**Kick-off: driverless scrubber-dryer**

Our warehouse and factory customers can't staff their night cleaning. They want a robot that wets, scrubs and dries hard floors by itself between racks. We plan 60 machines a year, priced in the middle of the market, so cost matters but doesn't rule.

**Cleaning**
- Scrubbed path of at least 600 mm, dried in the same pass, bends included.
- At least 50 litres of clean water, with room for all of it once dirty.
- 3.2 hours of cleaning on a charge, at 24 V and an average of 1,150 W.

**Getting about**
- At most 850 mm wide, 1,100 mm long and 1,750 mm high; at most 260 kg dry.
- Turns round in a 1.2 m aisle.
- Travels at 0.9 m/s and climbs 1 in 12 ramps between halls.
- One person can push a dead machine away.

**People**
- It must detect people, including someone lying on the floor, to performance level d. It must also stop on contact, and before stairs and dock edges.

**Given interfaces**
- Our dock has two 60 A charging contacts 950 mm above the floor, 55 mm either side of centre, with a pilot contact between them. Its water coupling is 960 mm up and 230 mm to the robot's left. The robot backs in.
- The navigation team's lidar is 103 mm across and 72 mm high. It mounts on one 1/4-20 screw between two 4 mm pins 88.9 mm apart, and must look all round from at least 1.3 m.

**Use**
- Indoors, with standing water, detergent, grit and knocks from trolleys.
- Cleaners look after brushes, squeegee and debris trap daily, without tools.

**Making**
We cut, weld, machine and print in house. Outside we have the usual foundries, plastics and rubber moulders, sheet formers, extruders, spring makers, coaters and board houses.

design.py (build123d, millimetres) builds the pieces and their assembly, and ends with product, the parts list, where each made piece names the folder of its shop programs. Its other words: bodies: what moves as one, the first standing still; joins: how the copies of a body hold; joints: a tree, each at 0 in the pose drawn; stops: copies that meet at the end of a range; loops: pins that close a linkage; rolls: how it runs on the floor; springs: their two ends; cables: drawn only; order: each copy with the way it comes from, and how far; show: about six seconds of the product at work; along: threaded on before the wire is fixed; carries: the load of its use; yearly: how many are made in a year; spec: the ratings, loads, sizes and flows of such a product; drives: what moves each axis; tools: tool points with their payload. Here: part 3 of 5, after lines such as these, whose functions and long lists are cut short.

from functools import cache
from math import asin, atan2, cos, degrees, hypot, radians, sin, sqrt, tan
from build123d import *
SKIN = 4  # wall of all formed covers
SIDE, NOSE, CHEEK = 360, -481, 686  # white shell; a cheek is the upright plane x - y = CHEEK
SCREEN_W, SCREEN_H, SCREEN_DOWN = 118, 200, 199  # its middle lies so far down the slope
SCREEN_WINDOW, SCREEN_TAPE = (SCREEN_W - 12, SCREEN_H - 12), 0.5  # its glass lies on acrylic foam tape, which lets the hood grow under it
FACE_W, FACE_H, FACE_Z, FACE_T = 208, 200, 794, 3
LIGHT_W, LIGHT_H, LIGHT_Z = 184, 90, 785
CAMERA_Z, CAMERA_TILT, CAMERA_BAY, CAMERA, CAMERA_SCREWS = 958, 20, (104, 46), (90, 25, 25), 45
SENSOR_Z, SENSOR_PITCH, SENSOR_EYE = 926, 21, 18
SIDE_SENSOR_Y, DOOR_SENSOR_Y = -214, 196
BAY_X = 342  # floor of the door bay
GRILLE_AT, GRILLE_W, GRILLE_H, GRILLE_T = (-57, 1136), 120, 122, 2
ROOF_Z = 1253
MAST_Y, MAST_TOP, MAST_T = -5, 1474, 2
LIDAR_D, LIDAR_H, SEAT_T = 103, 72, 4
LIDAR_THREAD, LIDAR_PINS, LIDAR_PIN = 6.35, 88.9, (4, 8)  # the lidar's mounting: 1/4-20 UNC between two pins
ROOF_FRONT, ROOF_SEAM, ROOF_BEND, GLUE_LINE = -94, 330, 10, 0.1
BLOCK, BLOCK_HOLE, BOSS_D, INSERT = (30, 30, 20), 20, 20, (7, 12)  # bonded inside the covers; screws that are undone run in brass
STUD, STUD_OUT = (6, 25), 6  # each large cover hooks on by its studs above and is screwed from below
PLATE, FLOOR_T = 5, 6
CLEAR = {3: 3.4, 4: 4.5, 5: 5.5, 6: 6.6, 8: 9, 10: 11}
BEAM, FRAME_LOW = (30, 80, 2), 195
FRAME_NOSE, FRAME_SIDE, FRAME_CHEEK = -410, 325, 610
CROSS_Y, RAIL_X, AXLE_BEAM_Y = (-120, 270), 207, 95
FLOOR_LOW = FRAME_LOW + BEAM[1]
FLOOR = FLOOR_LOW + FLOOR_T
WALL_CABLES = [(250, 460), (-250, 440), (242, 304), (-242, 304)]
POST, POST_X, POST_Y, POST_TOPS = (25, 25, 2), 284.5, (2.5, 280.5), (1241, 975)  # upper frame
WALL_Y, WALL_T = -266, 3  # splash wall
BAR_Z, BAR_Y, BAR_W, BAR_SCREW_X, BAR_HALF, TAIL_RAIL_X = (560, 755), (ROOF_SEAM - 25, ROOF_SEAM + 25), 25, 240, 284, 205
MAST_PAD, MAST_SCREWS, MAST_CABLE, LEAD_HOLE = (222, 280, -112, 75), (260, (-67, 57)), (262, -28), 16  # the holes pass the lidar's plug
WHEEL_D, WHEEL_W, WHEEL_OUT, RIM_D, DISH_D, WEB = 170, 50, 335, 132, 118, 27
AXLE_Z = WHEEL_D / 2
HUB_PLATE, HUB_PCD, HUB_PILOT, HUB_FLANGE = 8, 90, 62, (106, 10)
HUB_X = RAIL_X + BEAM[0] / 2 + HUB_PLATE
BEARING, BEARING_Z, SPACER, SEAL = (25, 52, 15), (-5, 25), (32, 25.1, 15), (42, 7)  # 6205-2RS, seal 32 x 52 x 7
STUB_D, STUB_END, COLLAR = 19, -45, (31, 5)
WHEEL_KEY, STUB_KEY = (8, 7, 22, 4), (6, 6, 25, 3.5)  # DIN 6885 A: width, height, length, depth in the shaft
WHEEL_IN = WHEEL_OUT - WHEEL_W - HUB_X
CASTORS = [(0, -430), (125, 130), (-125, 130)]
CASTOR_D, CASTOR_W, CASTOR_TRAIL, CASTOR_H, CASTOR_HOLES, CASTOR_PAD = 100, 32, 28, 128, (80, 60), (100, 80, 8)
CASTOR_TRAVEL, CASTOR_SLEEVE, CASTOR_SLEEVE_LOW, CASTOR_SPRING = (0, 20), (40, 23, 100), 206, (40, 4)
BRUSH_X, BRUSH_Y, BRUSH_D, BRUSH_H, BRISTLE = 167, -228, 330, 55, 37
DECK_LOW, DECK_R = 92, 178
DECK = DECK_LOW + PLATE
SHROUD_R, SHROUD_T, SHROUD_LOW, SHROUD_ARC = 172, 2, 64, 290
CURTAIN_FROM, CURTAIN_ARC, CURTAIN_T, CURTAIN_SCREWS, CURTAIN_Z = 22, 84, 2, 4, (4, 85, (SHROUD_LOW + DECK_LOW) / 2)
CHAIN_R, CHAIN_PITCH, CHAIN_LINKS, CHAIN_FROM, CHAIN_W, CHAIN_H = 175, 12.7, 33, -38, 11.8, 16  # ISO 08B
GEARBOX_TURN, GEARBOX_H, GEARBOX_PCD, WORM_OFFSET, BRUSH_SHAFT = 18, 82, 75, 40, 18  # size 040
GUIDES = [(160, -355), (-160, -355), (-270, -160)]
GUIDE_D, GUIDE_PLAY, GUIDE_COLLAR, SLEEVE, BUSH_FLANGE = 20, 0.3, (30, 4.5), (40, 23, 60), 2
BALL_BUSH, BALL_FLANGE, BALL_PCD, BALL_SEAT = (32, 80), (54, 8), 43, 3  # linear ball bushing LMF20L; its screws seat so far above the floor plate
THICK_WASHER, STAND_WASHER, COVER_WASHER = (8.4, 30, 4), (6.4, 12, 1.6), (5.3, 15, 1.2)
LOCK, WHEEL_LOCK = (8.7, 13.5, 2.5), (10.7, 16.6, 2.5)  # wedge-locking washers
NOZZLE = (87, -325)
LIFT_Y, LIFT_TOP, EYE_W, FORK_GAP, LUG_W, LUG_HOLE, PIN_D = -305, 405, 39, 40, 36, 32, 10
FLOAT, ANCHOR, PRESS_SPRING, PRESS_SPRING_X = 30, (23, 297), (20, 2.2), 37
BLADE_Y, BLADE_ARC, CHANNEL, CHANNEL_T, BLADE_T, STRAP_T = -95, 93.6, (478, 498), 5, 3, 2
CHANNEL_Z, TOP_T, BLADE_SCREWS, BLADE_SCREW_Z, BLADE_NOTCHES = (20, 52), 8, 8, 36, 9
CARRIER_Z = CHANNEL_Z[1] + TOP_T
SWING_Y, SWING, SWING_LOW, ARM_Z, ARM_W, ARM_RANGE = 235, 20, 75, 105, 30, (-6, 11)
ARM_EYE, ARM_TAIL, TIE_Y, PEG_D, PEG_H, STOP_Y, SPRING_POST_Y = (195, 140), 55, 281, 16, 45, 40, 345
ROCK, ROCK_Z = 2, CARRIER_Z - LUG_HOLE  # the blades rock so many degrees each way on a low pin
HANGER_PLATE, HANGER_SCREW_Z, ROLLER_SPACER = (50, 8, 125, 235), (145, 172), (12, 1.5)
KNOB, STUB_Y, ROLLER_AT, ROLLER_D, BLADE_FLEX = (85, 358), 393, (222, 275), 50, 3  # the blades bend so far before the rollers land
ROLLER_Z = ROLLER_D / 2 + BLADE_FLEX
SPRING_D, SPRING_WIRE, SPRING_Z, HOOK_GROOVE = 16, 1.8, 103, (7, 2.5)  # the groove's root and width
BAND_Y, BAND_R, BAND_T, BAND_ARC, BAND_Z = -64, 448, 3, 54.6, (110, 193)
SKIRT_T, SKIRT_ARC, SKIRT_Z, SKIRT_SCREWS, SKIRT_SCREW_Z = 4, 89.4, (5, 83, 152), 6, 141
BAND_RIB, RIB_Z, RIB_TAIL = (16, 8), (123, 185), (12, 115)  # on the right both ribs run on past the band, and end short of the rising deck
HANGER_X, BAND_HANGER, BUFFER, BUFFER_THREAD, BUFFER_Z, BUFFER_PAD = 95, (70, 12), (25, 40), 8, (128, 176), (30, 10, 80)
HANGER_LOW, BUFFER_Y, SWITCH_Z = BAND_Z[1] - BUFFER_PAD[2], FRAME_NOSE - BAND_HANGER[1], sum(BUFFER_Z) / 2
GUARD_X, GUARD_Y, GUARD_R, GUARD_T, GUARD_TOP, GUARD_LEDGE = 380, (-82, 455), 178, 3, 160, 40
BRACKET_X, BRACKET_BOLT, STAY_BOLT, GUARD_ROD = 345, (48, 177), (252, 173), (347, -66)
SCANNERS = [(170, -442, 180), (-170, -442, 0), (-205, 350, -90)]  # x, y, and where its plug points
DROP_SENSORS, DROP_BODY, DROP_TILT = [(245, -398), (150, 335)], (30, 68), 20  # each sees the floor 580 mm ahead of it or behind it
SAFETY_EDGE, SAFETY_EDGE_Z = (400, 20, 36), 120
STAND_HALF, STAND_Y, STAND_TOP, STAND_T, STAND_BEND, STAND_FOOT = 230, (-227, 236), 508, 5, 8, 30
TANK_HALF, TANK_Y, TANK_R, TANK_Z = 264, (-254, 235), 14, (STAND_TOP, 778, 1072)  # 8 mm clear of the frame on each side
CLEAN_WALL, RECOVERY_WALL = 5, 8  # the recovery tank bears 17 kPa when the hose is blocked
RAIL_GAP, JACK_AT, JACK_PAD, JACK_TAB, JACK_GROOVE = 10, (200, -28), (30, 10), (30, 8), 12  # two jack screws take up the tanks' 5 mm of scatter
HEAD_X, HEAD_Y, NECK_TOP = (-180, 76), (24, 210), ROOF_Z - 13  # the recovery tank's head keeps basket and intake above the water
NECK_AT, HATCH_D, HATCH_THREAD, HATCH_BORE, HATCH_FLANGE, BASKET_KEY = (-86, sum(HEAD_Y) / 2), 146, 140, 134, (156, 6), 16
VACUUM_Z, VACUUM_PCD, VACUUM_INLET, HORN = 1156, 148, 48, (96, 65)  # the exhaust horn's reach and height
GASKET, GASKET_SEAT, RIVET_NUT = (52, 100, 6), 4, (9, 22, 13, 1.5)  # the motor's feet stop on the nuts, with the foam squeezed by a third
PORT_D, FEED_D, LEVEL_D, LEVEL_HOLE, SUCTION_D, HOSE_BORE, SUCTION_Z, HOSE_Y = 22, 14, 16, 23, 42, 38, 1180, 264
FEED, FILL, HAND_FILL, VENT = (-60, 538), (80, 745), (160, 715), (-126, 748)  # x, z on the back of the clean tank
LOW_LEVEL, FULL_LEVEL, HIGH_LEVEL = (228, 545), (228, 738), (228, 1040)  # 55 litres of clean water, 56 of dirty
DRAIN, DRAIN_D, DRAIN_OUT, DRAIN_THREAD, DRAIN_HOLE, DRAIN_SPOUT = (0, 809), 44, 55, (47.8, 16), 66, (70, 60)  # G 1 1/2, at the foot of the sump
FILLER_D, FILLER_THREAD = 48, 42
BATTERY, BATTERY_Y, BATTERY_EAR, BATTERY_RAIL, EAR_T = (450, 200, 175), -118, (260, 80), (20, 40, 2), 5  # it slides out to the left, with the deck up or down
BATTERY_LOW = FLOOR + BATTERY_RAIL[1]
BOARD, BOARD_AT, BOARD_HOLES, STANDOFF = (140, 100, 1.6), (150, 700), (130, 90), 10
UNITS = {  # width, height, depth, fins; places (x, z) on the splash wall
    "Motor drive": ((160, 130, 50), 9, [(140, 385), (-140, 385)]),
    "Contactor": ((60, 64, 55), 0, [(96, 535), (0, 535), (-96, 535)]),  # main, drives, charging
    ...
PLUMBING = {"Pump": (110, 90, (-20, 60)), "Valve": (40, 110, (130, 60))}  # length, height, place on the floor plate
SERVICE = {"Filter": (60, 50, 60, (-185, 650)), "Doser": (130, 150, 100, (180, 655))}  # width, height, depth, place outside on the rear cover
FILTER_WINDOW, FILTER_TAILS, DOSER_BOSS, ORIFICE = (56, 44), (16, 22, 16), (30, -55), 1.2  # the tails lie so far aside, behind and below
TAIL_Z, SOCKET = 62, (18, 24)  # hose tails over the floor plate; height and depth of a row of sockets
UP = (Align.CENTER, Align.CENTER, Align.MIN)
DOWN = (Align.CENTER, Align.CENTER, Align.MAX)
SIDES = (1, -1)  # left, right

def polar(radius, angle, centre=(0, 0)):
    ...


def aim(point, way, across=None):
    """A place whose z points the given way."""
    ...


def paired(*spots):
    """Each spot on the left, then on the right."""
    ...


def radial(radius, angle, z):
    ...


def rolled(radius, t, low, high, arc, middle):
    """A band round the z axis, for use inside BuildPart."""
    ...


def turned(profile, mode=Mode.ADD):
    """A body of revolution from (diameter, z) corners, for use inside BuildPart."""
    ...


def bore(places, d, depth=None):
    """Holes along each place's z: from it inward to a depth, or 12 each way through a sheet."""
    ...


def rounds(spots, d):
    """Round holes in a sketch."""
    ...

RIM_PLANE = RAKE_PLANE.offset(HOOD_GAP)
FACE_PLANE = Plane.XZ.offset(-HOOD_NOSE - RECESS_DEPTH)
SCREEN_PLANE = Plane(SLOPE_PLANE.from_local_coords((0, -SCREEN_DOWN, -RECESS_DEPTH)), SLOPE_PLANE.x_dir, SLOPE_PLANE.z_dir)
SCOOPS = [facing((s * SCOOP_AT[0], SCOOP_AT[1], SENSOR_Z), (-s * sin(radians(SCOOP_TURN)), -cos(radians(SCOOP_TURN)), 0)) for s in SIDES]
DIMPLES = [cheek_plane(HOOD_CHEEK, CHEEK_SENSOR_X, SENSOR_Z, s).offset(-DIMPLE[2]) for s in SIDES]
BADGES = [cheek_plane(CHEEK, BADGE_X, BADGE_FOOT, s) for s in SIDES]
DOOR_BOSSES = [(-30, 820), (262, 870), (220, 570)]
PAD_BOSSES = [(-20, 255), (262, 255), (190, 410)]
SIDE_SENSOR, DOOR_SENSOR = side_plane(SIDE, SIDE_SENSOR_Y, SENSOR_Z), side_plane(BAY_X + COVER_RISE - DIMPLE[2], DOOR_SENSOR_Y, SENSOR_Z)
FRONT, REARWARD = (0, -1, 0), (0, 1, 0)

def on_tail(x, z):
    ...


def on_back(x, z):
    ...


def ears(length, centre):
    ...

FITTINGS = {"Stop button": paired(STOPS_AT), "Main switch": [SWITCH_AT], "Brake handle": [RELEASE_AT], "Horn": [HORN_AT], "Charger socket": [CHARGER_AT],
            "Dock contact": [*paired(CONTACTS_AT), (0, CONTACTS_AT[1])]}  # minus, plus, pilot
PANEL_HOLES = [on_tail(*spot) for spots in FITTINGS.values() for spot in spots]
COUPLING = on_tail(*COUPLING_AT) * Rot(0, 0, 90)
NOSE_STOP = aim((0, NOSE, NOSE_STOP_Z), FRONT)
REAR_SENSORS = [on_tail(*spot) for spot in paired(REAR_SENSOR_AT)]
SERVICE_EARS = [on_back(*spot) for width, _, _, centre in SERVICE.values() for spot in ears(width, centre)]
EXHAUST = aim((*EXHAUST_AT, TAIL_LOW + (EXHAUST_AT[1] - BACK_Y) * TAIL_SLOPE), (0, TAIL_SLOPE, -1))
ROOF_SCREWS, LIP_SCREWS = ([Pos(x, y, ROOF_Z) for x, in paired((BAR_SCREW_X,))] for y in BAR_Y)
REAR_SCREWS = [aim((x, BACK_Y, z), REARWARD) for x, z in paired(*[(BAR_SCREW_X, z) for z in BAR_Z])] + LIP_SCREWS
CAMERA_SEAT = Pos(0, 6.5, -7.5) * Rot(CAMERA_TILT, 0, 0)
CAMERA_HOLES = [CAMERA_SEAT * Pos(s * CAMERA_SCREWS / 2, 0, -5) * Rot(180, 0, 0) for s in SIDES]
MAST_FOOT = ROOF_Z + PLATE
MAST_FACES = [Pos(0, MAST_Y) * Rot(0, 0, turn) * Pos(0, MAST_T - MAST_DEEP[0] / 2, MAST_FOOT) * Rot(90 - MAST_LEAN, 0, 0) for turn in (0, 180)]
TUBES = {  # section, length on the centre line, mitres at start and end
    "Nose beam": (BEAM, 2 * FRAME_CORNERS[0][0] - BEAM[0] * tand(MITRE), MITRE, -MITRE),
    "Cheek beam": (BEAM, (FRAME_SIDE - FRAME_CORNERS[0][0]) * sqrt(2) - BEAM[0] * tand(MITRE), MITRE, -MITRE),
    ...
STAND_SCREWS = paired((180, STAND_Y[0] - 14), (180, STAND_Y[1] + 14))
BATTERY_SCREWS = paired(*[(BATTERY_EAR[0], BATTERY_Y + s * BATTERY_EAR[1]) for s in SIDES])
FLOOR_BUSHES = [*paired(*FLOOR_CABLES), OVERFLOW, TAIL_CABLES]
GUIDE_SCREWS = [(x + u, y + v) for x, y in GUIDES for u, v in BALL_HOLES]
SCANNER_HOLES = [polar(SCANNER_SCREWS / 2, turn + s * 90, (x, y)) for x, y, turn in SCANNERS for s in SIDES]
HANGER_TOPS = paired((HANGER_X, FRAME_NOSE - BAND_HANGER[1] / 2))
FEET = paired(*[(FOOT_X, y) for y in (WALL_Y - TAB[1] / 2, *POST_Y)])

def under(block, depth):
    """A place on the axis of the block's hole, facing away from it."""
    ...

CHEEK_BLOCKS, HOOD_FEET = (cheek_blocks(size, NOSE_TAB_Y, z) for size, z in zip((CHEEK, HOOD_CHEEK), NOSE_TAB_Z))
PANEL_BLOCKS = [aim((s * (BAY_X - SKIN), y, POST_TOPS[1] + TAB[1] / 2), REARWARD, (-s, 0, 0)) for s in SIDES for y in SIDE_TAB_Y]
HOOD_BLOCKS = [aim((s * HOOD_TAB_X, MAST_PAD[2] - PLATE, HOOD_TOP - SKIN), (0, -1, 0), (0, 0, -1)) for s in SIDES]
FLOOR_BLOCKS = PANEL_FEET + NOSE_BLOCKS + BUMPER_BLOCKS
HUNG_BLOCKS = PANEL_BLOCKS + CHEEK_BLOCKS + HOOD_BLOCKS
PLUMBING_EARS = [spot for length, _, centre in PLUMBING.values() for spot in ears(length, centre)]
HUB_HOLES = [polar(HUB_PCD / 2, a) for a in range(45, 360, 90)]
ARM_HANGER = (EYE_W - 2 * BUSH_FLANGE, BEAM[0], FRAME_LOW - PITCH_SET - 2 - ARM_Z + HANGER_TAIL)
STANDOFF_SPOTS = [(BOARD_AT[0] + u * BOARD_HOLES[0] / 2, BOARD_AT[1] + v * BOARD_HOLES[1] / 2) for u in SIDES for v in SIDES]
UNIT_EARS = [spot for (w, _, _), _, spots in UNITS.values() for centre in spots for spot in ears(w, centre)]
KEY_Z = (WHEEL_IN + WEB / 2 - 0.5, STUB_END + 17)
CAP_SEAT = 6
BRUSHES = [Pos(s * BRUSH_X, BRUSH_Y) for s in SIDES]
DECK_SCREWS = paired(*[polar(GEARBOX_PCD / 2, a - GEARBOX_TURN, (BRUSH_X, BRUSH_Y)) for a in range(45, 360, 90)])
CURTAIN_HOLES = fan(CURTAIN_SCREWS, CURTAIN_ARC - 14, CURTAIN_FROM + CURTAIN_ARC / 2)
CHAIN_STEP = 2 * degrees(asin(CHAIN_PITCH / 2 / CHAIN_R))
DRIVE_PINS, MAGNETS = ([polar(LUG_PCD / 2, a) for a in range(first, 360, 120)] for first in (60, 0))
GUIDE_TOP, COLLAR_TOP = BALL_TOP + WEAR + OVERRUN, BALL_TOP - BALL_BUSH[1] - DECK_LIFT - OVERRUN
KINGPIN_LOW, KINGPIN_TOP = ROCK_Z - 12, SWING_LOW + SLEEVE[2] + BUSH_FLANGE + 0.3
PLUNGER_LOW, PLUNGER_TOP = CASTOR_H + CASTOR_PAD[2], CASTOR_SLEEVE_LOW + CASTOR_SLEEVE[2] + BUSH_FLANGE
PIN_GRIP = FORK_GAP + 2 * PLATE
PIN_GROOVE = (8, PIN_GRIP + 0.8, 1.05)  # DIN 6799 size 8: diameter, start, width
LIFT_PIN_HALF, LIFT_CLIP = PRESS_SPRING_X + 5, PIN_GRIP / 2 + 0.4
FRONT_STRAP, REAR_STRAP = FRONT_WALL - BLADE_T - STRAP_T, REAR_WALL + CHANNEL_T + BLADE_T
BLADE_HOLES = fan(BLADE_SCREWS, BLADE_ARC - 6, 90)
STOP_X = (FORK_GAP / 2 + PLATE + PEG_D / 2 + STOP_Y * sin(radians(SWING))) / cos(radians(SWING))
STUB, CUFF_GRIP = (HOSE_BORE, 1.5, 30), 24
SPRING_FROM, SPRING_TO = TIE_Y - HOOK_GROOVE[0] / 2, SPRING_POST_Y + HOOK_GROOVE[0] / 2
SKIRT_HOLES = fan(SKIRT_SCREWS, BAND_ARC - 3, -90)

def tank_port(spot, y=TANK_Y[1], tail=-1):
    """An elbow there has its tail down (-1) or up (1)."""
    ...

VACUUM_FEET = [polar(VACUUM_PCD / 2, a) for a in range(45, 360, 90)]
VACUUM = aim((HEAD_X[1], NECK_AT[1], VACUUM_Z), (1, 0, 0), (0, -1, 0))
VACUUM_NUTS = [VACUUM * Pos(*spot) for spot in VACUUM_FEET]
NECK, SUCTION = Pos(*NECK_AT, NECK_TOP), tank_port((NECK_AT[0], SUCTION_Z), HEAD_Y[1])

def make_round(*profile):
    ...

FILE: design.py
def make_jack_screw():
    d, high = JACK_PAD
    with BuildPart() as p:
        turned([(0, 0), (d, 0), (d, 3), (14, high), (10, high), (10, high + 45), (0, high + 45)])
        with BuildSketch(Plane.XY.offset(high + 45)):
            RegularPolygon(2.5, 6, major_radius=False)
        extrude(amount=-5, mode=Mode.SUBTRACT)
    return p.part


def make_chain():
    joints = [polar(CHAIN_R, CHAIN_STEP * (k - CHAIN_LINKS / 2)) for k in range(CHAIN_LINKS + 1)]
    with BuildPart() as p:
        for first, levels in ((0, (0, CHAIN_H - 1.8)), (1, (2.2, CHAIN_H - 4))):
            for z in levels:
                with BuildSketch(Plane.XY.offset(z)):
                    for a, b in zip(joints[first::2], joints[first + 1::2]):
                        SlotCenterPoint(((a[0] + b[0]) / 2, (a[1] + b[1]) / 2), b, CHAIN_W)
                extrude(amount=1.8)
        with Locations(*[(x, y, 0.5) for x, y in joints]):
            Cylinder(4.25, CHAIN_H - 1, align=UP)
    return p.part


def make_actuator():
    """The origin is its upper eye."""
    with BuildPart() as p:
        Cylinder(12, EYE_W, rotation=(0, 90, 0))
        with BuildSketch(Plane.XY.offset(-10)):
            with Locations((0, -21)):
                SlotOverall(80, 38, rotation=90)
        extrude(amount=-37)
        with Locations((0, 0, -20)):
            Cylinder(16, 158, align=DOWN)
            with Locations((0, -42)):
                Cylinder(18, 96, align=DOWN)
            Cylinder(10.1, 158, align=DOWN, mode=Mode.SUBTRACT)
        Cylinder(PIN_D / 2 + 0.05, EYE_W, rotation=(0, 90, 0), mode=Mode.SUBTRACT)
    return p.part


def make_actuator_rod():
    with BuildPart() as p:
        Cylinder(12, EYE_W, rotation=(0, 90, 0))
        Cylinder(10, 174, align=UP)
        Cylinder(PIN_D / 2 + 0.05, EYE_W, rotation=(0, 90, 0), mode=Mode.SUBTRACT)
    return p.part


def make_star_knob():
    with BuildPart() as p:
        turned([(0, -16), (8, -16), (8, 0), (18, 0), (18, 14), (42, 18), (42, 28), (36, 31), (0, 31)])
        with PolarLocations(24, 5):
            Cylinder(8, 80, mode=Mode.SUBTRACT)
    return p.part


def mounting_foot(length, width):
    with BuildSketch() as s:
        RectangleRounded(length + 34, width, 5)
        rounds(ears(length, (0, 0)), CLEAR[5])
    return s.sketch


def make_unit(name):
    """A boxed electrical unit with two ears, and a row of keyed sockets below."""
    (w, h, d), fins, _ = UNITS[name]
    foot = mounting_foot(w, 24)
    with BuildPart() as p:
        extrude(foot, 3)
        with BuildSketch():
            RectangleRounded(w, h, 4)
        extrude(amount=d - 8 * bool(fins))
        if fins:
            with GridLocations((w - 14) / (fins - 1), 0, fins, 1):
                Box(3, h - 8, d, align=UP)
        with Locations((0, -h / 2 - SOCKET[0] / 2)):
            Box(w - 8, *SOCKET, align=UP)
    return p.part


def make_pump():
    length = PLUMBING["Pump"][0]
    foot = mounting_foot(length, 36)
    with BuildPart() as p:
        extrude(foot, EAR_T)
        Box(length, 30, TAIL_Z - 18, align=UP)
        with Locations((0, 0, TAIL_Z)):
            Cylinder(28, length - 40, rotation=(0, 90, 0))
            Cylinder(6, length + 6, rotation=(0, 90, 0))  # tails for 12 mm hose
    return p.part


VALVE_TAILS = {(-1, 0): 12, (1, 0): 8, (0, -1): 8, (0, 1): 4}  # way and size: water in, out to each brush, detergent in


def make_valve():
    length, high, _ = PLUMBING["Valve"]
    foot = mounting_foot(length, 36)
    with BuildPart() as p:
        extrude(foot, EAR_T)
        Box(length, 30, TAIL_Z - 18, align=UP)
        Cylinder(length / 2 - 8, high - 16, align=UP)
        for (x, y), d in VALVE_TAILS.items():
            with Locations(aim((0, 0, TAIL_Z), (x, y, 0))):
                Cylinder(d / 2, length / 2 + 3, align=UP)
    return p.part


def make_filter():
    """z = 0 lies on the cover. Its bowl unscrews downward."""
    (wide, high, deep, _), (aside, behind_cover, below) = SERVICE["Filter"], FILTER_TAILS
    foot = mounting_foot(wide, high)
    with BuildPart() as p:
        extrude(foot, EAR_T)
        Box(wide, high, deep, align=UP)
        with Locations((0, -high / 2, deep / 2 + 2)):
            Cylinder(24, 60, rotation=(90, 0, 0), align=UP)
        with Locations((0, high / 2 + 4, deep / 2 + 12)):
            Box(12, 8, 56)  # the cock's lever
        with Locations(*paired((aside, 8))):
            Box(16, 16, behind_cover + 8, align=DOWN)
        with Locations(*paired((aside, 0, -behind_cover))):
            Cylinder(6, below, rotation=(90, 0, 0), align=UP)  # tails for 12 mm hose
    return p.part


def make_doser():
    """z = 0 lies on the cover. It is filled through the cap on top."""
    (wide, high, deep, _), (boss, below) = SERVICE["Doser"], DOSER_BOSS
    foot = mounting_foot(wide, 36)
    with BuildPart() as p:
        with BuildSketch():
            RectangleRounded(wide, high, 12)
        extrude(amount=deep)
        fillet(p.edges().group_by(Axis.Z)[-1], 8)
        extrude(foot, EAR_T)
        with Locations((0, high / 2, deep - 40)):
            Cylinder(26, 14, rotation=(-90, 0, 0), align=UP)
        with Locations((0, below)):
            Cylinder(boss / 2 - 1, 8, align=DOWN)
            with Locations((6, 0)):
                Cylinder(2, 16, align=DOWN)  # tail for 4 mm hose
            with Locations((-6, 0)):
                Cylinder(5, 22, align=DOWN)  # the pump's keyed plug
    return p.part


def make_battery():
    w, d, h = BATTERY
    with BuildPart() as p:
        Box(w, d, h, align=UP)
        fillet(p.edges().filter_by(Axis.Z), 8)
        with GridLocations(0, 2 * BATTERY_EAR[1], 1, 2):
            Box(2 * BATTERY_EAR[0] + 24, 26, EAR_T, align=UP)
        bore([Pos(x, y - BATTERY_Y, EAR_T) for x, y in BATTERY_SCREWS], CLEAR[8], EAR_T)
        with Locations((w / 2 + 20, 0, WALL_CABLES[0][1] - BATTERY_LOW)):
            Box(44, 50, 36)  # keyed power and CAN socket
    return p.part


def make_vacuum_motor():
    """z = 0 is its inlet face; the horn points along x."""
    reach, high = HORN
    with BuildPart() as p:
        turned([(0, -80), (VACUUM_INLET - 2, -80), (VACUUM_INLET - 2, 0), (132, 0), (132, 95), (100, 104), (100, 150), (88, 156), (88, 180), (0, 184)])
        with BuildSketch():
            RectangleRounded(124, 124, 10)
        extrude(amount=4)
        with Locations(*VACUUM_FEET):
            Cylinder(RIVET_NUT[2] / 2, GASKET_SEAT - RIVET_NUT[3], align=DOWN)
        with Locations((0, 0, high)):
            Cylinder(HOSE_BORE / 2, reach, rotation=(0, 90, 0), align=UP)  # exhaust horn
        bore([Pos(0, 0, 10)], VACUUM_INLET - 8, 87)  # the cage carries a demister screen
        with Locations((0, 0, -45)), PolarLocations(0, 2, angular_range=180):
            Box(VACUUM_INLET, 20, 56, mode=Mode.SUBTRACT)
        bore([Pos(x, y, 4) for x, y in VACUUM_FEET], CLEAR[6], 8)
    return p.part


def make_elbow(d, out=HOSE_Y - TANK_Y[1], spigot=12):
    """Its spigot points to -z, its hose tail to +x."""
    tail = min(d - 2, HOSE_BORE)
    with BuildPart() as p:
        turned([(0, -spigot), (d, -spigot), (d, 0), (d + 10, 0), (d + 10, 4), (d, 4), (d, out + d / 2), (0, out + d / 2)])
        with Locations((0, 0, out)):
            Cylinder(tail / 2, d + 8, rotation=(0, 90, 0), align=UP)
            Cylinder(tail / 2 - 1.5, d + 8, rotation=(0, 90, 0), align=UP, mode=Mode.SUBTRACT)
            Cylinder(tail / 2 - 1.8, out + spigot, align=DOWN, mode=Mode.SUBTRACT)
    return p.part


def make_suction_elbow():
    """Its spigot ends just short of the basket's window."""
    return make_elbow(SUCTION_D, HOSE_Y - HEAD_Y[1], HEAD_Y[1] - NECK_AT[1] - HATCH_BORE / 2)


def make_drain_stub():
    d = DRAIN_THREAD[0]
    return make_round((HOSE_BORE, -RECOVERY_WALL), (DRAIN_D, -RECOVERY_WALL), (DRAIN_D, 0), (56, 0), (56, 4), (d, 4), (d, DRAIN_OUT), (HOSE_BORE, DRAIN_OUT))


def make_drain_valve():
    """z = 0 is the stub's mouth, and the spout points to +x. Its long union nut is turned from outside the cover."""
    (d, deep), (out, down) = DRAIN_THREAD, DRAIN_SPOUT
    with BuildPart() as p:
        turned([(d, -deep), (56, -deep), (56, 38), (64, 42), (64, 96), (56, 102), (0, 102), (0, 30), (HOSE_BORE, 30), (HOSE_BORE, 0), (d, 0)])
        with Locations((0, 0, out)):
            Cylinder(HOSE_BORE / 2, down, rotation=(0, 90, 0), align=UP)
            with Locations((0, -56)):
                Box(56, 52, 64)  # motor
                with Locations((14, -30)):
                    Box(60, 8, 14)  # hand lever
    return p.part


def make_filler_neck():
    return make_round((34, -55), (HOSE_BORE, -55), (HOSE_BORE, -20), (FILLER_D, -20), (FILLER_D, 0), (66, 0), (66, 3), (FILLER_THREAD, 3), (FILLER_THREAD, -15), (34, -15))


def make_filler_cap():
    return make_round((0, -10), (FILLER_THREAD, -10), (FILLER_THREAD, 3), (58, 3), (58, 12), (54, 14), (0, 14))


def make_exhaust_flange():
    return make_round((34, -55), (38, -55), (38, -20), (SUCTION_D, -20), (SUCTION_D, 0), (60, 0), (60, 3), (34, 3))


def make_neck_ring():
    flange, high = HATCH_FLANGE
    with BuildPart() as p:
        turned([(HATCH_BORE, -26), (HATCH_D, -26), (HATCH_D, 0), (flange, 0), (flange, high), (HATCH_THREAD, high), (HATCH_THREAD, -18), (HATCH_BORE, -18)])
        with Locations((0, HATCH_THREAD / 2, -18)):
            Box(BASKET_KEY + 1, 10, 8, align=(Align.CENTER, Align.MAX, Align.MAX), mode=Mode.SUBTRACT)
    return p.part


def make_hatch():
    flange, low = HATCH_FLANGE
    top = ROOF_Z - NECK_TOP
    with BuildPart() as p:
        turned([(0, -12), (HATCH_THREAD, -12), (HATCH_THREAD, low), (flange, low), (flange, top), (HATCH_THREAD - 12, top), (HATCH_THREAD - 14, -8), (0, -8)])
        with Locations((0, 0, -8)):
            Box(HATCH_THREAD - 8, 12, top + 8, align=UP)
    return p.part


def make_debris_basket():
    """Its key finds the neck's notch only with the window at the suction elbow; otherwise the hatch doesn't close. Its side toward the motor is blind."""
    d, rim = HATCH_BORE - 1, HATCH_THREAD - 1
    with BuildPart() as p:
        turned([(0, -160), (d - 8, -160), (d, -18), (rim, -18), (rim, -15), (d - 3, -15), (d - 11, -158), (0, -158)])
        rolled(d / 2 - 1, (rim - d) / 2 + 1, -26, -18, degrees(2 * BASKET_KEY / rim), 90)
        bore([aim((0, rim / 2, SUCTION_Z - NECK_TOP), REARWARD)], SUCTION_D + 4, 20)
        with Locations((0, 0, -122)), PolarLocations(d / 2, 19, 90, 180, endpoint=True):
            Box(20, 4, 62, mode=Mode.SUBTRACT)
    return p.part


def make_fitting(*head):
    """A fitting for a 22 mm panel hole."""
    return make_round((0, -34), (PORT_D - 4, -34), (PORT_D - 4, -16), (PORT_D, -16), (PORT_D, 0), *head)


def make_panel_nut():
    with BuildPart() as p:
        with BuildSketch():
            RegularPolygon(14, 6, major_radius=False)
            Circle(PORT_D / 2, mode=Mode.SUBTRACT)
        extrude(amount=6)
    return p.part


def make_standoff():
    with BuildPart() as p:
        with BuildSketch():
            RegularPolygon(2.75, 6, major_radius=False)
        extrude(amount=STANDOFF)
        Cylinder(1.5, 5, align=DOWN)
        bore([Pos(0, 0, STANDOFF)], 3, 7)
    return p.part


def make_range_sensor():
    """z = 0 lies on the inside of the cover."""
    with BuildPart() as p:
        with BuildSketch():
            SlotCenterToCenter(SENSOR_PITCH, SENSOR_EYE + 4)
        extrude(amount=-11)
        with GridLocations(SENSOR_PITCH, 0, 2, 1):
            Cylinder(SENSOR_EYE / 2 - 0.3, SKIN + 1.5, align=UP)
        bore([Pos(s * SENSOR_PITCH / 2, 0, SKIN + 1.5) for s in SIDES], SENSOR_EYE - 4, 1.5)
    return p.part


def make_touchscreen():
    with BuildPart() as p:
        with BuildSketch():
            RectangleRounded(SCREEN_W, SCREEN_H, 2)
        extrude(amount=2)
        with BuildSketch():  # the tape that it comes with
            RectangleRounded(SCREEN_W, SCREEN_H, 2)
            RectangleRounded(*SCREEN_WINDOW, 8, mode=Mode.SUBTRACT)
        extrude(amount=-SCREEN_TAPE)
        with BuildSketch():
            RectangleRounded(SCREEN_W - 16, SCREEN_H - 20, 8)
        extrude(amount=-22)
    return p.part


def make_face_light():
    with BuildPart() as p:
        with BuildSketch():
            RectangleRounded(LIGHT_W, LIGHT_H, 9)
        extrude(amount=-10)
    return p.part


def make_camera():
    with BuildPart() as p:
        with BuildSketch():
            RectangleRounded(*CAMERA[:2], 6)
        extrude(amount=CAMERA[2])
        for x, d in ((-28, 15), (0, 11), (28, 8)):
            bore([Pos(x, 0, CAMERA[2])], d, 1)
        bore([Pos(s * CAMERA_SCREWS / 2, 0) * Rot(180, 0, 0) for s in SIDES], 3, 5)
    return p.part


def make_lidar():
    d, h = LIDAR_D, LIDAR_H
    with BuildPart() as p:
        turned([(LIDAR_THREAD, 0), (d, 0), (d, 19), (d - 2, 19), (d - 2, 57), (d, 57), (d, h - 3), (d - 6, h), (0, h), (0, 9), (LIDAR_THREAD, 9)])
        bore([Pos(x, y) * Rot(180, 0, 0) for x, y in paired((LIDAR_PINS / 2, 0))], LIDAR_PIN[0] + 0.1, 5.6)
    return p.part


def make_magnet():
    return make_round((0, 0), (20, 0), (20, 5), (0, 5))


def make_nozzle():
    """The orifices share the water evenly between the brushes."""
    return make_round((ORIFICE, -10), (10, -10), (10, 0), (16, 0), (16, 4), (8, 4), (8, 20), (5, 20), (5, -8), (ORIFICE, -8))


def make_level_switch():
    return make_round((0, -60), (14, -60), (14, -12), (LEVEL_D, -12), (LEVEL_D, 3), (26, 3), (26, 8), (12, 8), (12, 16), (0, 16))


def make_level_grommet():
    """Squeezed by a sixth between switch and tank."""
    return make_round((LEVEL_D, -10), (LEVEL_HOLE + 1.4, -10), (LEVEL_HOLE + 1.4, 0), (30, 0), (30, 3), (LEVEL_D, 3))


def make_stop_button():
    return make_fitting((30, 0), (30, 10), (22, 10), (22, 18), (40, 18), (40, 26), (30, 32), (0, 32))


def make_main_switch():
    return make_fitting((30, 0), (30, 6), (20, 6), (18, 20), (0, 20))


def make_brake_handle():
    """The palm pushes on the outer bar while the fingers draw the inner one toward it."""
    with BuildPart() as p:
        add(make_fitting((30, 0), (30, 6), (12, 6), (12, 60), (0, 60)))
        for z, thick in ((30, 10), (52, 12)):
            with Locations((0, 0, z)):
                Box(100, 16, thick, align=UP)
    return p.part


def make_horn():
    return make_fitting((30, 0), (30, 12), (8, 12), (8, 9), (0, 9))


def make_charger_socket():
    return make_fitting((32, 0), (32, 14), (28, 16), (0, 16))


def make_dock_contact():
    return make_fitting((44, 0), (44, 5), (34, 5), (34, 8), (0, 8))


COUPLING_TAIL, COUPLING_DEPTH = 34, 38


def make_coupling():
    """Fitted from inside; its hose tail points to +x."""
    tail = -COUPLING_DEPTH
    with BuildPart() as p:
        turned([(0, tail - 12), (24, tail - 12), (24, -9), (34, -9), (34, -SKIN), (PORT_D, -SKIN), (PORT_D, 10), (19, 10), (19, 30), (14, 30), (14, 6), (0, 6)])
        with Locations((0, 0, tail)):
            Cylinder(PORT_D / 2 - 1, COUPLING_TAIL, rotation=(0, 90, 0), align=UP)
    return p.part


# ---------------------------------------------------------------- where each copy stands
DOWNWARD = Rot(180, 0, 0)
UPRIGHT = Rot(0, -90, 0)  # a tube's length points up
FRAME_Z = FRAME_LOW + BEAM[1] / 2
NOSE_HALF, SIDE_BEAM_X = TUBES["Nose beam"][1] / 2, FRAME_SIDE - BEAM[0] / 2
NOSE_BEAM_Y, SIDE_BEAM_Y = FRAME_NOSE + BEAM[0] / 2, CROSS_Y[0] - BEAM[0] / 2 - TUBES["Side beam"][1]
HUBS = [aim((s * HUB_X, 0, AXLE_Z), (s, 0, 0), (0, s, 0)) for s in SIDES]
CASTOR_AT = [Pos(*spot) for spot in CASTORS]
GEARBOXES = [at * Pos(0, 0, DECK + GEARBOX_H / 2) * Rot(0, 90 - s * 90, 0) * Rot(0, 0, -GEARBOX_TURN) for at, s in zip(BRUSHES, SIDES)]
CHAIN_MIDDLE = CHAIN_FROM + CHAIN_STEP * CHAIN_LINKS / 2
GUIDE_AT = [Pos(*spot) for spot in GUIDES]
BLADES, BAND = Pos(0, BLADE_Y), Pos(0, BAND_Y)
PINS, ROLLERS = [(0, LIFT_Y, DECK + LUG_HOLE), (0, *ARM_EYE), (0, AXLE_BEAM_Y, ARM_Z)], paired((*ROLLER_AT, ROLLER_Z))
TOP_PINS = [(0, y, LIFT_TOP) for y in (LIFT_Y, ARM_EYE[0])]
ANCHORS = [(0, y + ANCHOR[0], ANCHOR[1]) for _, y, _ in TOP_PINS[1:]]  # only the squeegee has springs
PRESS_WAY = (Vector(TOP_PINS[1]) - Vector(ANCHORS[0])).normalized()
PRESS_FEET = [Vector(s * PRESS_SPRING_X, y, z) - PRESS_WAY * HOOK_GROOVE[0] / 2 for _, y, z in ANCHORS for s in SIDES]
WALL_FRONT = Plane.XZ.offset(-WALL_Y)
POD = FACE_PLANE * Pos(0, CAMERA_Z)
LIDAR_Z = MAST_TOP + SEAT_T


def across(x, y, z):
    """A plate that lies across the x axis, from there toward +x."""
    return aim((x, y, z), (1, 0, 0), (0, 1, 0))


def fork(x, y, z):
    return [across(x + FORK_GAP / 2, y, z), across(x - FORK_GAP / 2 - PLATE, y, z)]


def twin(x, y, z, t):
    """A plate across the x axis on either side; x is its inner face."""
    return [across(x, y, z), across(-x - t, y, z)]


def outward(x, y, z):
    return [aim((s * x, y, z), (s, 0, 0), (0, s, 0)) for s in SIDES]


def on_brush(angle, z=0):
    return [at * Pos(0, 0, z) * Rot(0, 0, 90 + s * (angle - 90)) for at, s in zip(BRUSHES, SIDES)]


def each(places, *spots):
    return [at * spot for at in places for spot in spots]


def lifted(z):
    return Pos(0, 0, z)


def sleeve_ends(low, length=SLEEVE[2]):
    return lifted(low) * DOWNWARD, lifted(low + length)


def key_seat(d, z, key):
    return aim((d / 2 - key[3], 0, z), (1, 0, 0), (0, 0, 1))


SIDE_SENSORS = outward(SIDE - SKIN, SIDE_SENSOR_Y, SENSOR_Z) + outward(DOOR_SENSOR.origin.X - SKIN, DOOR_SENSOR_Y, SENSOR_Z)
BOSSES = [outward(x, *spot)[k] for k in (0, 1) for x, spots in ((BAY_X, DOOR_BOSSES), (SIDE, PAD_BOSSES)) for spot in spots]
STANDOFFS = [WALL_FRONT * Pos(*spot) for spot in STANDOFF_SPOTS]
HUB_Z = lifted(BRUSH_H)
POST_FEET = each(GUIDE_AT, lifted(DECK_LOW) * DOWNWARD)
POST_HEADS = [*each(GUIDE_AT, lifted(GUIDE_TOP)), Pos(0, SWING_Y, KINGPIN_TOP), *each(CASTOR_AT[1:], lifted(PLUNGER_TOP))]
CURTAIN_SEATS = [on_brush(a)[k] * radial(SHROUD_R, 0, CURTAIN_Z[2]) for k in (0, 1) for a in CURTAIN_HOLES]

SKIRT_SEATS = [BAND * radial(BAND_R, a, SKIRT_SCREW_Z) for a in SKIRT_HOLES]
LEVELS = [tank_port(spot) for spot in (LOW_LEVEL, FULL_LEVEL, HIGH_LEVEL)]
BAR_LOW = ROOF_Z - SKIN - PLATE
PIN_SEATS = [*[across(x - PIN_GRIP / 2, y, z) for x, y, z in PINS], aim((0, SWING_Y - PIN_GRIP / 2, ROCK_Z), REARWARD, (1, 0, 0))]
HANGER_SEATS = [aim((0, AXLE_BEAM_Y - BEAM[0] / 2 - HANGER_PLATE[1], z), FRONT) for z in HANGER_SCREW_Z]
BUFFERS = [aim((s * HANGER_X, BUFFER_Y, z), FRONT) for s in SIDES for z in BUFFER_Z]
RAIL_LOW, JACKS = TANK_Z[2] + RAIL_GAP, [Pos(*spot) for spot in paired(JACK_AT)]
FILLER = Pos(HAND_FILL[0], HOSE_Y, ROOF_Z)

AT = {
    # base frame
    "Floor plate": [lifted(FLOOR_LOW)],
    "Nose beam": [Pos(-NOSE_HALF, NOSE_BEAM_Y, FRAME_Z)],
    "Cheek beam": [Pos(NOSE_HALF, NOSE_BEAM_Y, FRAME_Z) * Rot(0, 0, 45), Pos(-SIDE_BEAM_X, SIDE_BEAM_Y, FRAME_Z) * Rot(0, 0, -45)],
    "Side beam": [Pos(s * SIDE_BEAM_X, SIDE_BEAM_Y, FRAME_Z) * Rot(0, 0, 90) * Rot(90 - s * 90, 0, 0) for s in SIDES],
    "Cross beam": [Pos(-FRAME_SIDE, y, FRAME_Z) for y in CROSS_Y],
    "Rail": [Pos(s * RAIL_X, CROSS_Y[0] + BEAM[0] / 2, FRAME_Z) * Rot(0, 0, 90) for s in SIDES],
    "Axle beam": [Pos(BEAM[0] / 2 - RAIL_X, AXLE_BEAM_Y, FRAME_Z)],
    "Hub plate": twin(HUB_X - HUB_PLATE, 0, AXLE_Z, HUB_PLATE),
    "Castor post": each(CASTOR_AT[:1], lifted(PLUNGER_LOW) * UPRIGHT),
    "Castor pad": each(CASTOR_AT[:1], lifted(CASTOR_H)),
    "Castor sleeve": each(CASTOR_AT[1:], lifted(CASTOR_SLEEVE_LOW)),
    "Battery rail": [Pos(-TUBES["Battery rail"][1] / 2, BATTERY_Y + s * 60, FLOOR + BATTERY_RAIL[1] / 2) for s in SIDES],
    "Battery pillar": [Pos(x, y, BATTERY_LOW) * DOWNWARD for x, y in BATTERY_SCREWS],
    "Sleeve": [Pos(0, SWING_Y, SWING_LOW)],
    "Tower": fork(0, LIFT_Y, FLOOR) + fork(0, ARM_EYE[0], FLOOR),
    "Hanger plate": [aim((0, AXLE_BEAM_Y - BEAM[0] / 2, 0), FRONT, (1, 0, 0))],
    "Arm hanger": [Pos(0, AXLE_BEAM_Y, ARM_Z)],
    "Pitch lock": HANGER_SEATS,
    "Pitch screw": each(HANGER_SEATS, lifted(LOCK[2])),
    "Guard bracket": twin(BRACKET_X, *BRACKET_BOLT, PLATE),
    "Guard stay": twin(BRACKET_X - PLATE, *STAY_BOLT, PLATE),
    "Guard rod": [Pos(x, y, GUARD_TOP) for x, y in paired(GUARD_ROD)],
    "Guide bush": [*each([Pos(0, SWING_Y)], *sleeve_ends(SWING_LOW)), *each(CASTOR_AT[1:], *sleeve_ends(CASTOR_SLEEVE_LOW, CASTOR_SLEEVE[2]))],
    "Ball bushing": each(GUIDE_AT, lifted(FLOOR)),
    "Bushing screw": [Pos(x, y, FLOOR + BALL_SEAT) for x, y in GUIDE_SCREWS],
    "Hinge bush": outward(ARM_HANGER[0] / 2, AXLE_BEAM_Y, ARM_Z),
    "Cable bush": [Pos(x, y, FLOOR) for x, y in FLOOR_BUSHES] + [WALL_FRONT * Pos(*spot) for spot in WALL_CABLES],
    # wheels
    "Wheel gearmotor": each(HUBS, lifted(-HUB_PLATE)),
    "Wheel output": each(HUBS, lifted(-HUB_PLATE)),
    "Bearing housing": HUBS,
    "Outer ring": each(HUBS, *map(lifted, BEARING_Z)),
    "Inner ring": each(HUBS, *map(lifted, BEARING_Z)),
    "Spacer": each(HUBS, *[lifted(z + BEARING[2]) for z in BEARING_Z]),
    "Shaft seal": each(HUBS, lifted(SEAL[0])),
    "Axle": HUBS,
    "Drive key": each(HUBS, key_seat(STUB_D, KEY_Z[1], STUB_KEY)),
    "Wheel key": each(HUBS, key_seat(BEARING[0], KEY_Z[0], WHEEL_KEY)),
    "Rim": each(HUBS, lifted(WHEEL_IN)),
    "Tyre": each(HUBS, lifted(WHEEL_IN)),
    "Wheel cap": each(HUBS, lifted(WHEEL_IN + WEB)),
    "Wheel lock": each(HUBS, lifted(WHEEL_IN + WEB + CAP_SEAT)),
    "Wheel screw": each(HUBS, lifted(WHEEL_IN + WEB + CAP_SEAT + WHEEL_LOCK[2])),
    "Housing screw": each(HUBS, *[Pos(x, y, HUB_FLANGE[1]) for x, y in HUB_HOLES]),
    "Plunger pad": each(CASTOR_AT[1:], lifted(CASTOR_H)),
    "Plunger": each(CASTOR_AT[1:], lifted(PLUNGER_LOW)),
    "Castor spring": each(CASTOR_AT[1:], lifted(PLUNGER_LOW)),
    "Castor plate": CASTOR_AT,
    "Castor fork": CASTOR_AT,
    "Castor wheel": each(CASTOR_AT, across(0, CASTOR_TRAIL, CASTOR_D / 2)),
    "Castor screw": each(CASTOR_AT, *[Pos(x, s * CASTOR_HOLES[1] / 2, CASTOR_H - 4) * DOWNWARD for x, in paired((CASTOR_HOLES[0] / 2,)) for s in SIDES]),
    # scrub deck
    "Deck plate": [lifted(DECK_LOW)],
    "Shroud": [at * lifted(CURTAIN_Z[2]) * Rot(0, 90 - s * 90, 0) * lifted(-CURTAIN_Z[2]) for at, s in zip(BRUSHES, SIDES)],
    "Curtain": on_brush(CURTAIN_FROM + CURTAIN_ARC / 2),
    "Curtain screw": each(CURTAIN_SEATS, lifted(SHROUD_T + CURTAIN_T)),
    "Curtain nut": each(CURTAIN_SEATS, DOWNWARD),
    "Chain sector": on_brush(CHAIN_MIDDLE, DECK),
    "Chain": on_brush(CHAIN_MIDDLE, DECK),
    "Lug": fork(0, LIFT_Y, DECK) + [aim((0, SWING_Y + y, CARRIER_Z), REARWARD, (1, 0, 0)) for y in (FORK_GAP / 2, -PIN_GRIP / 2)],
    "Nozzle": [Pos(x, y, DECK) for x, y in paired(NOZZLE)],
    "Nozzle nut": [Pos(x, y, DECK_LOW) * DOWNWARD for x, y in paired(NOZZLE)],
    "Brush gearmotor": GEARBOXES,
    "Brush shaft": BRUSHES,
    "Gearbox screw": [Pos(x, y, DECK_LOW) * DOWNWARD for x, y in DECK_SCREWS],
    "Brush hub": each(BRUSHES, HUB_Z),
    "Drive screw": each(BRUSHES, *[Pos(x, y, BRUSH_H) * DOWNWARD for x, y in DRIVE_PINS]),  # their heads drive the brush
    "Magnet": each(BRUSHES, *[Pos(x, y, BRUSH_H) for x, y in MAGNETS]),
    "Hub washer": each(BRUSHES, HUB_Z * DOWNWARD),
    "Hub lock": each(BRUSHES, lifted(BRUSH_H - THICK_WASHER[2]) * DOWNWARD),
    "Hub screw": each(BRUSHES, lifted(BRUSH_H - THICK_WASHER[2] - LOCK[2]) * DOWNWARD),
    "Brush": BRUSHES,
    "Brush insert": each(BRUSHES, HUB_Z),
    "Guide post": each(GUIDE_AT, lifted(DECK)),
    "Guide collar": each(GUIDE_AT, lifted(DECK)),
    "Foot lock": POST_FEET,
    "Foot screw": each(POST_FEET, lifted(LOCK[2])),
    "Stop washer": POST_HEADS,
    "Head lock": each(POST_HEADS, lifted(THICK_WASHER[2])),
    "Head screw": each(POST_HEADS, lifted(THICK_WASHER[2] + LOCK[2])),
    # lifts
    "Deck actuator": [Pos(TOP_PINS[0])],
    "Deck rod": [Pos(PINS[0])],
    "Squeegee actuator": [Pos(TOP_PINS[1])],
    "Squeegee rod": [Pos(PINS[1])],
    "Pin": PIN_SEATS,
    "Clip": each(PIN_SEATS, lifted(PIN_GROOVE[1])),
    "Lift pin": [across(*at) for at in TOP_PINS + ANCHORS],
    "Lift clip": [at for _, y, z in TOP_PINS + ANCHORS for at in twin(LIFT_CLIP, y, z, 1)],
    "Pressure spring": [aim(at, PRESS_WAY) for at in PRESS_FEET],
    # squeegee
    "Arm plate": fork(0, 0, 0),
    "Arm tie": [across(-FORK_GAP / 2, TIE_Y, SPRING_Z)],
    "Kingpin": [Pos(0, SWING_Y, KINGPIN_LOW)],
    "Carrier": [lifted(CARRIER_Z)],
    "Peg": [Pos(x, y, CARRIER_Z + PLATE) for x, y in paired((STOP_X, SWING_Y + STOP_Y))],
    "Spring post": [Pos(0, SPRING_POST_Y, CARRIER_Z + PLATE)],
    "Centring spring": [aim((0, SPRING_FROM, SPRING_Z), REARWARD)],
    "Roller lug": [at * DOWNWARD * lifted(-PLATE) for x, y, _ in ROLLERS for at in fork(x, y, CARRIER_Z)],
    "Roller": [across(x - EYE_W / 2, y, z) for x, y, z in ROLLERS],
    "Roller spacer": [across(x - FORK_GAP / 2, y, z) for x, y, z in ROLLERS],
    "Roller screw": each(outward(ROLLER_AT[0] - PIN_GRIP / 2, ROLLER_AT[1], ROLLER_Z), DOWNWARD),
    "Roller nut": outward(ROLLER_AT[0] + PIN_GRIP / 2, ROLLER_AT[1], ROLLER_Z),
    "Squeegee top": [BLADES * lifted(CHANNEL_Z[1])],
    "Front wall": [BLADES],
    "Rear wall": [BLADES],
    "Channel end": [BLADES * Rot(0, 0, 90 + s * BLADE_ARC / 2) * Rot(90, 0, 0) * lifted(min(s, 0) * CHANNEL_T) for s in SIDES],
    "Suction stub": [Pos(0, STUB_Y, CARRIER_Z)],
    "Hose cuff": [Pos(0, STUB_Y, CARRIER_Z + STUB[2])],
    "Front blade": [BLADES],
    "Rear blade": [BLADES],
    "Front strap": [BLADES],
    "Rear strap": [BLADES],
    "Blade screw": [BLADES * radial(r, a, BLADE_SCREW_Z) * turn for r, turn in ((FRONT_STRAP, DOWNWARD), (REAR_STRAP + STRAP_T, Pos())) for a in BLADE_HOLES],
    "Star knob": [Pos(x, y, CARRIER_Z + PLATE) for x, y in paired(KNOB)],
    # low guards
    "Front band": [BAND],
    "Band rib": [BAND * lifted(z) for z in RIB_Z],
    "Buffer pad": [aim((s * HANGER_X, BUFFER_Y - BUFFER[1], HANGER_LOW), FRONT, (1, 0, 0)) for s in SIDES],
    "Buffer": BUFFERS,
    "Buffer screw": each(BUFFERS, lifted(-BAND_HANGER[1]) * DOWNWARD),
    "Band hanger": [Pos(x, y, HANGER_LOW) for x, y in HANGER_TOPS],
    "Front skirt": [BAND],
    "Skirt screw": each(SKIRT_SEATS, lifted(BAND_T + SKIRT_T)),
    "Skirt nut": each(SKIRT_SEATS, DOWNWARD),
    "Rear guard": [Pos()],
    "Guard ledge": [lifted(GUARD_TOP - GUARD_T)],
    "Front cleat": twin(BRACKET_X - PLATE, *BRACKET_BOLT, PLATE),
    "Rear cleat": twin(BRACKET_X, *STAY_BOLT, PLATE),
    "Hanger screw": [Pos(x, y, FLOOR) for x, y in HANGER_TOPS],
    "Rod screw": [Pos(x, y, GUARD_TOP - GUARD_T) * DOWNWARD for x, y in paired(GUARD_ROD)],
    "Bracket screw": outward(BRACKET_X + PLATE, *BRACKET_BOLT),
    "Bracket nut": each(outward(BRACKET_X - PLATE, *BRACKET_BOLT), DOWNWARD),
    "Stay screw": outward(BRACKET_X + PLATE, *STAY_BOLT),
    "Stay nut": each(outward(BRACKET_X - PLATE, *STAY_BOLT), DOWNWARD),
    # protective devices
    "Guard switch": [aim((s * HANGER_X, BUFFER_Y, SWITCH_Z), FRONT) for s in SIDES],
    "Safety edge": [Pos(0, GUARD_Y[1], SAFETY_EDGE_Z)],
    "Safety scanner": [Pos(x, y, FLOOR_LOW) * Rot(0, 0, turn) for x, y, turn in SCANNERS],
    "Scanner screw": [Pos(x, y, FLOOR) for x, y in SCANNER_HOLES],
    "Drop sensor": [aim((x, y, FLOOR_LOW), (0, 0, -1), (0, y, 0)) for x, y in paired(*DROP_SENSORS)],
    "Sensor nut": [Pos(x, y, FLOOR) for x, y in paired(*DROP_SENSORS)],
    # water and power
    "Battery": [Pos(0, BATTERY_Y, BATTERY_LOW)],
    "Battery screw": [Pos(x, y, BATTERY_LOW + EAR_T) for x, y in BATTERY_SCREWS],
    **{name: [Pos(*spot, FLOOR)] for name, (_, _, spot) in PLUMBING.items()},
    "Plumbing screw": [Pos(x, y, FLOOR + EAR_T) for x, y in PLUMBING_EARS],
    "Tank stand": [Pos()],
    "Stand washer": [Pos(x, y, FLOOR + STAND_T) for x, y in STAND_SCREWS],
    "Stand screw": [Pos(x, y, FLOOR + STAND_T + STAND_WASHER[2]) for x, y in STAND_SCREWS],
    "Clean tank": [Pos()],
    "Recovery tank": [Pos()],
    "Elbow": [tank_port(spot, tail=1) for spot in (FILL, VENT)],
    "Filler elbow": [tank_port(HAND_FILL, tail=1)],
    "Drain stub": [tank_port(DRAIN)],
    "Drain valve": [tank_port(DRAIN) * lifted(DRAIN_OUT)],
    "Feed elbow": [tank_port(FEED)],
    "Suction elbow": [SUCTION],
    "Level grommet": LEVELS,
    "Level switch": LEVELS,
    "Rivet nut": VACUUM_NUTS,
    "Vacuum gasket": [VACUUM],
    "Vacuum motor": [VACUUM * lifted(GASKET_SEAT)],
    "Vacuum screw": each(VACUUM_NUTS, lifted(GASKET_SEAT + 4)),
    "Neck ring": [NECK],
    "Debris basket": [NECK],
    "Hatch": [NECK],
    # upper frame and electrics
    "Splash wall": [WALL_FRONT * lifted(-WALL_T)],
    "Mast post": [Pos(s * POST_X, POST_Y[0], FLOOR + PLATE) * UPRIGHT for s in SIDES],
    "Rear post": [Pos(s * POST_X, POST_Y[1], FLOOR + PLATE) * UPRIGHT for s in SIDES],
    "Side rail": [Pos(x, y, POST_TOPS[1] - POST[1] / 2) * Rot(0, 0, 90) for x, y in paired((POST_X, WALL_Y + WALL_T), (POST_X, POST_Y[0] + POST[0] / 2))],
    "Cross rail": [Pos(POST[0] / 2 - POST_X, POST_Y[0], z) for z in (RAIL_LOW + POST[1] / 2, POST_TOPS[0] - POST[1] / 2)],
    "Tail rail": [Pos(s * TAIL_RAIL_X, POST_Y[0] + POST[0] / 2, BAR_LOW - POST[1] / 2) * Rot(0, 0, 90) for s in SIDES],
    "Frame foot": [aim((x, y, FLOOR), (0, 0, 1), (x, 0, 0)) for x, y in FEET],
    "Tab": [at * Pos(BLOCK_HOLE, 0, -PLATE) * Rot(0, 0, 180) for at in PANEL_BLOCKS + HOOD_BLOCKS],
    "Nose tab": [Pos(under(at, PLATE).position) for at in CHEEK_BLOCKS + HOOD_FEET],
    "Cover bar": [Plane.XZ.offset(-POST_Y[1] - POST[0] / 2 - PLATE) * Pos(0, z) for z in BAR_Z] + [Pos(0, y, BAR_LOW) for y in BAR_Y],
    "Mast pad": [Pos(s * MAST_SCREWS[0], 0, POST_TOPS[0] if s > 0 else ROOF_Z - SKIN) * Rot(0, 90 - s * 90, 0) for s in SIDES],
    "Frame screw": [Pos(x, y, FLOOR + PLATE) for x, y in FEET],
    "Jack tab": each(JACKS, lifted(RAIL_LOW)),
    "Jack screw": each(JACKS, lifted(TANK_Z[2] - JACK_GROOVE)),
    "Jack nut": each(JACKS, lifted(RAIL_LOW + JACK_TAB[1])),
    **{name: [WALL_FRONT * Pos(*spot) for spot in spots] for name, (_, _, spots) in UNITS.items()},
    "Clinch nut": [WALL_FRONT * Pos(x, z, -WALL_T) * DOWNWARD for x, z in UNIT_EARS],
    "Unit screw": [WALL_FRONT * Pos(x, z, 3) for x, z in UNIT_EARS],
    "Standoff": STANDOFFS,
    "Cleaning board": [WALL_FRONT * Pos(*BOARD_AT, STANDOFF)],
    "Board screw": each(STANDOFFS, lifted(STANDOFF + BOARD[2])),
    # covers and sensors
    "Left panel": [Pos()],
    "Right panel": [Pos()],
    "Left door": [Pos()],
    "Right door": [Pos()],
    "Left corner guard": [Pos()],
    "Right corner guard": [Pos()],
    "Boss": BOSSES,
    "Boss screw": each(BOSSES, lifted(-SKIN) * DOWNWARD),
    "Grille": twin(SIDE, *GRILLE_AT, GRILLE_T),
    "Front shell": [Pos()],
    "Inlet plate": [BADGES[0].location, BADGES[1] * Rot(0, 180, 0) * lifted(-GRILLE_T)],
    "Nose stop button": [NOSE_STOP],
    "Nose nut": [NOSE_STOP * lifted(-SKIN) * DOWNWARD],
    "Hood": [RIM_PLANE.location],
    "Touchscreen": [SCREEN_PLANE.offset(SCREEN_TAPE).location],
    "Face panel": [FACE_PLANE * Pos(0, FACE_Z)],
    "Face light": [FACE_PLANE * Pos(0, LIGHT_Z)],
    "Camera pod": [POD],
    "Camera": [POD * CAMERA_SEAT],
    "Camera screw": each([POD], *CAMERA_HOLES),
    "Range sensor": SIDE_SENSORS + [plane.offset(-SKIN).location for plane in SCOOPS + DIMPLES] + each(REAR_SENSORS, lifted(-SKIN)),
    "Block": FLOOR_BLOCKS + HOOD_FEET,
    "Block insert": [under(at, 0) for at in FLOOR_BLOCKS + HOOD_FEET],
    "Block screw": [under(at, FLOOR_T) for at in FLOOR_BLOCKS] + [under(at, PLATE) for at in HOOD_FEET],
    "Stud block": HUNG_BLOCKS,
    "Stud": [under(at, STUD_OUT) for at in HUNG_BLOCKS],
    "Rear bumper": [Pos()],
    "Roof": [lifted(ROOF_Z - SKIN)],
    "Rear cover": [Pos()],
    "Cover washer": ROOF_SCREWS + REAR_SCREWS,
    "Cover screw": each(ROOF_SCREWS + REAR_SCREWS, lifted(COVER_WASHER[2])),
    "Exhaust flange": [EXHAUST],
    **{name: [on_tail(*spot) for spot in spots] for name, spots in FITTINGS.items()},
    "Coupling": [COUPLING],
    "Panel nut": [*each(PANEL_HOLES, lifted(-SKIN) * DOWNWARD), COUPLING],
    **{name: [on_back(*spot)] for name, (*_, spot) in SERVICE.items()},
    "Service screw": each(SERVICE_EARS, lifted(EAR_T)),
    "Service nut": each(SERVICE_EARS, lifted(-SKIN) * DOWNWARD),
    "Filler neck": [FILLER],
    "Filler cap": [FILLER],
    "Crown cap": [lifted(GLUE_LINE)],
    # mast
    "Mast foot": [Pos(s * MAST_SCREWS[0], 0, ROOF_Z if s > 0 else MAST_FOOT) * Rot(0, 90 - s * 90, 0) for s in SIDES],
    "Mast plate": MAST_FACES,
    "Mast inner": [Pos()],
    "Mast outer": [Pos()],
    "Lidar seat": [Pos(0, MAST_Y, MAST_TOP)],
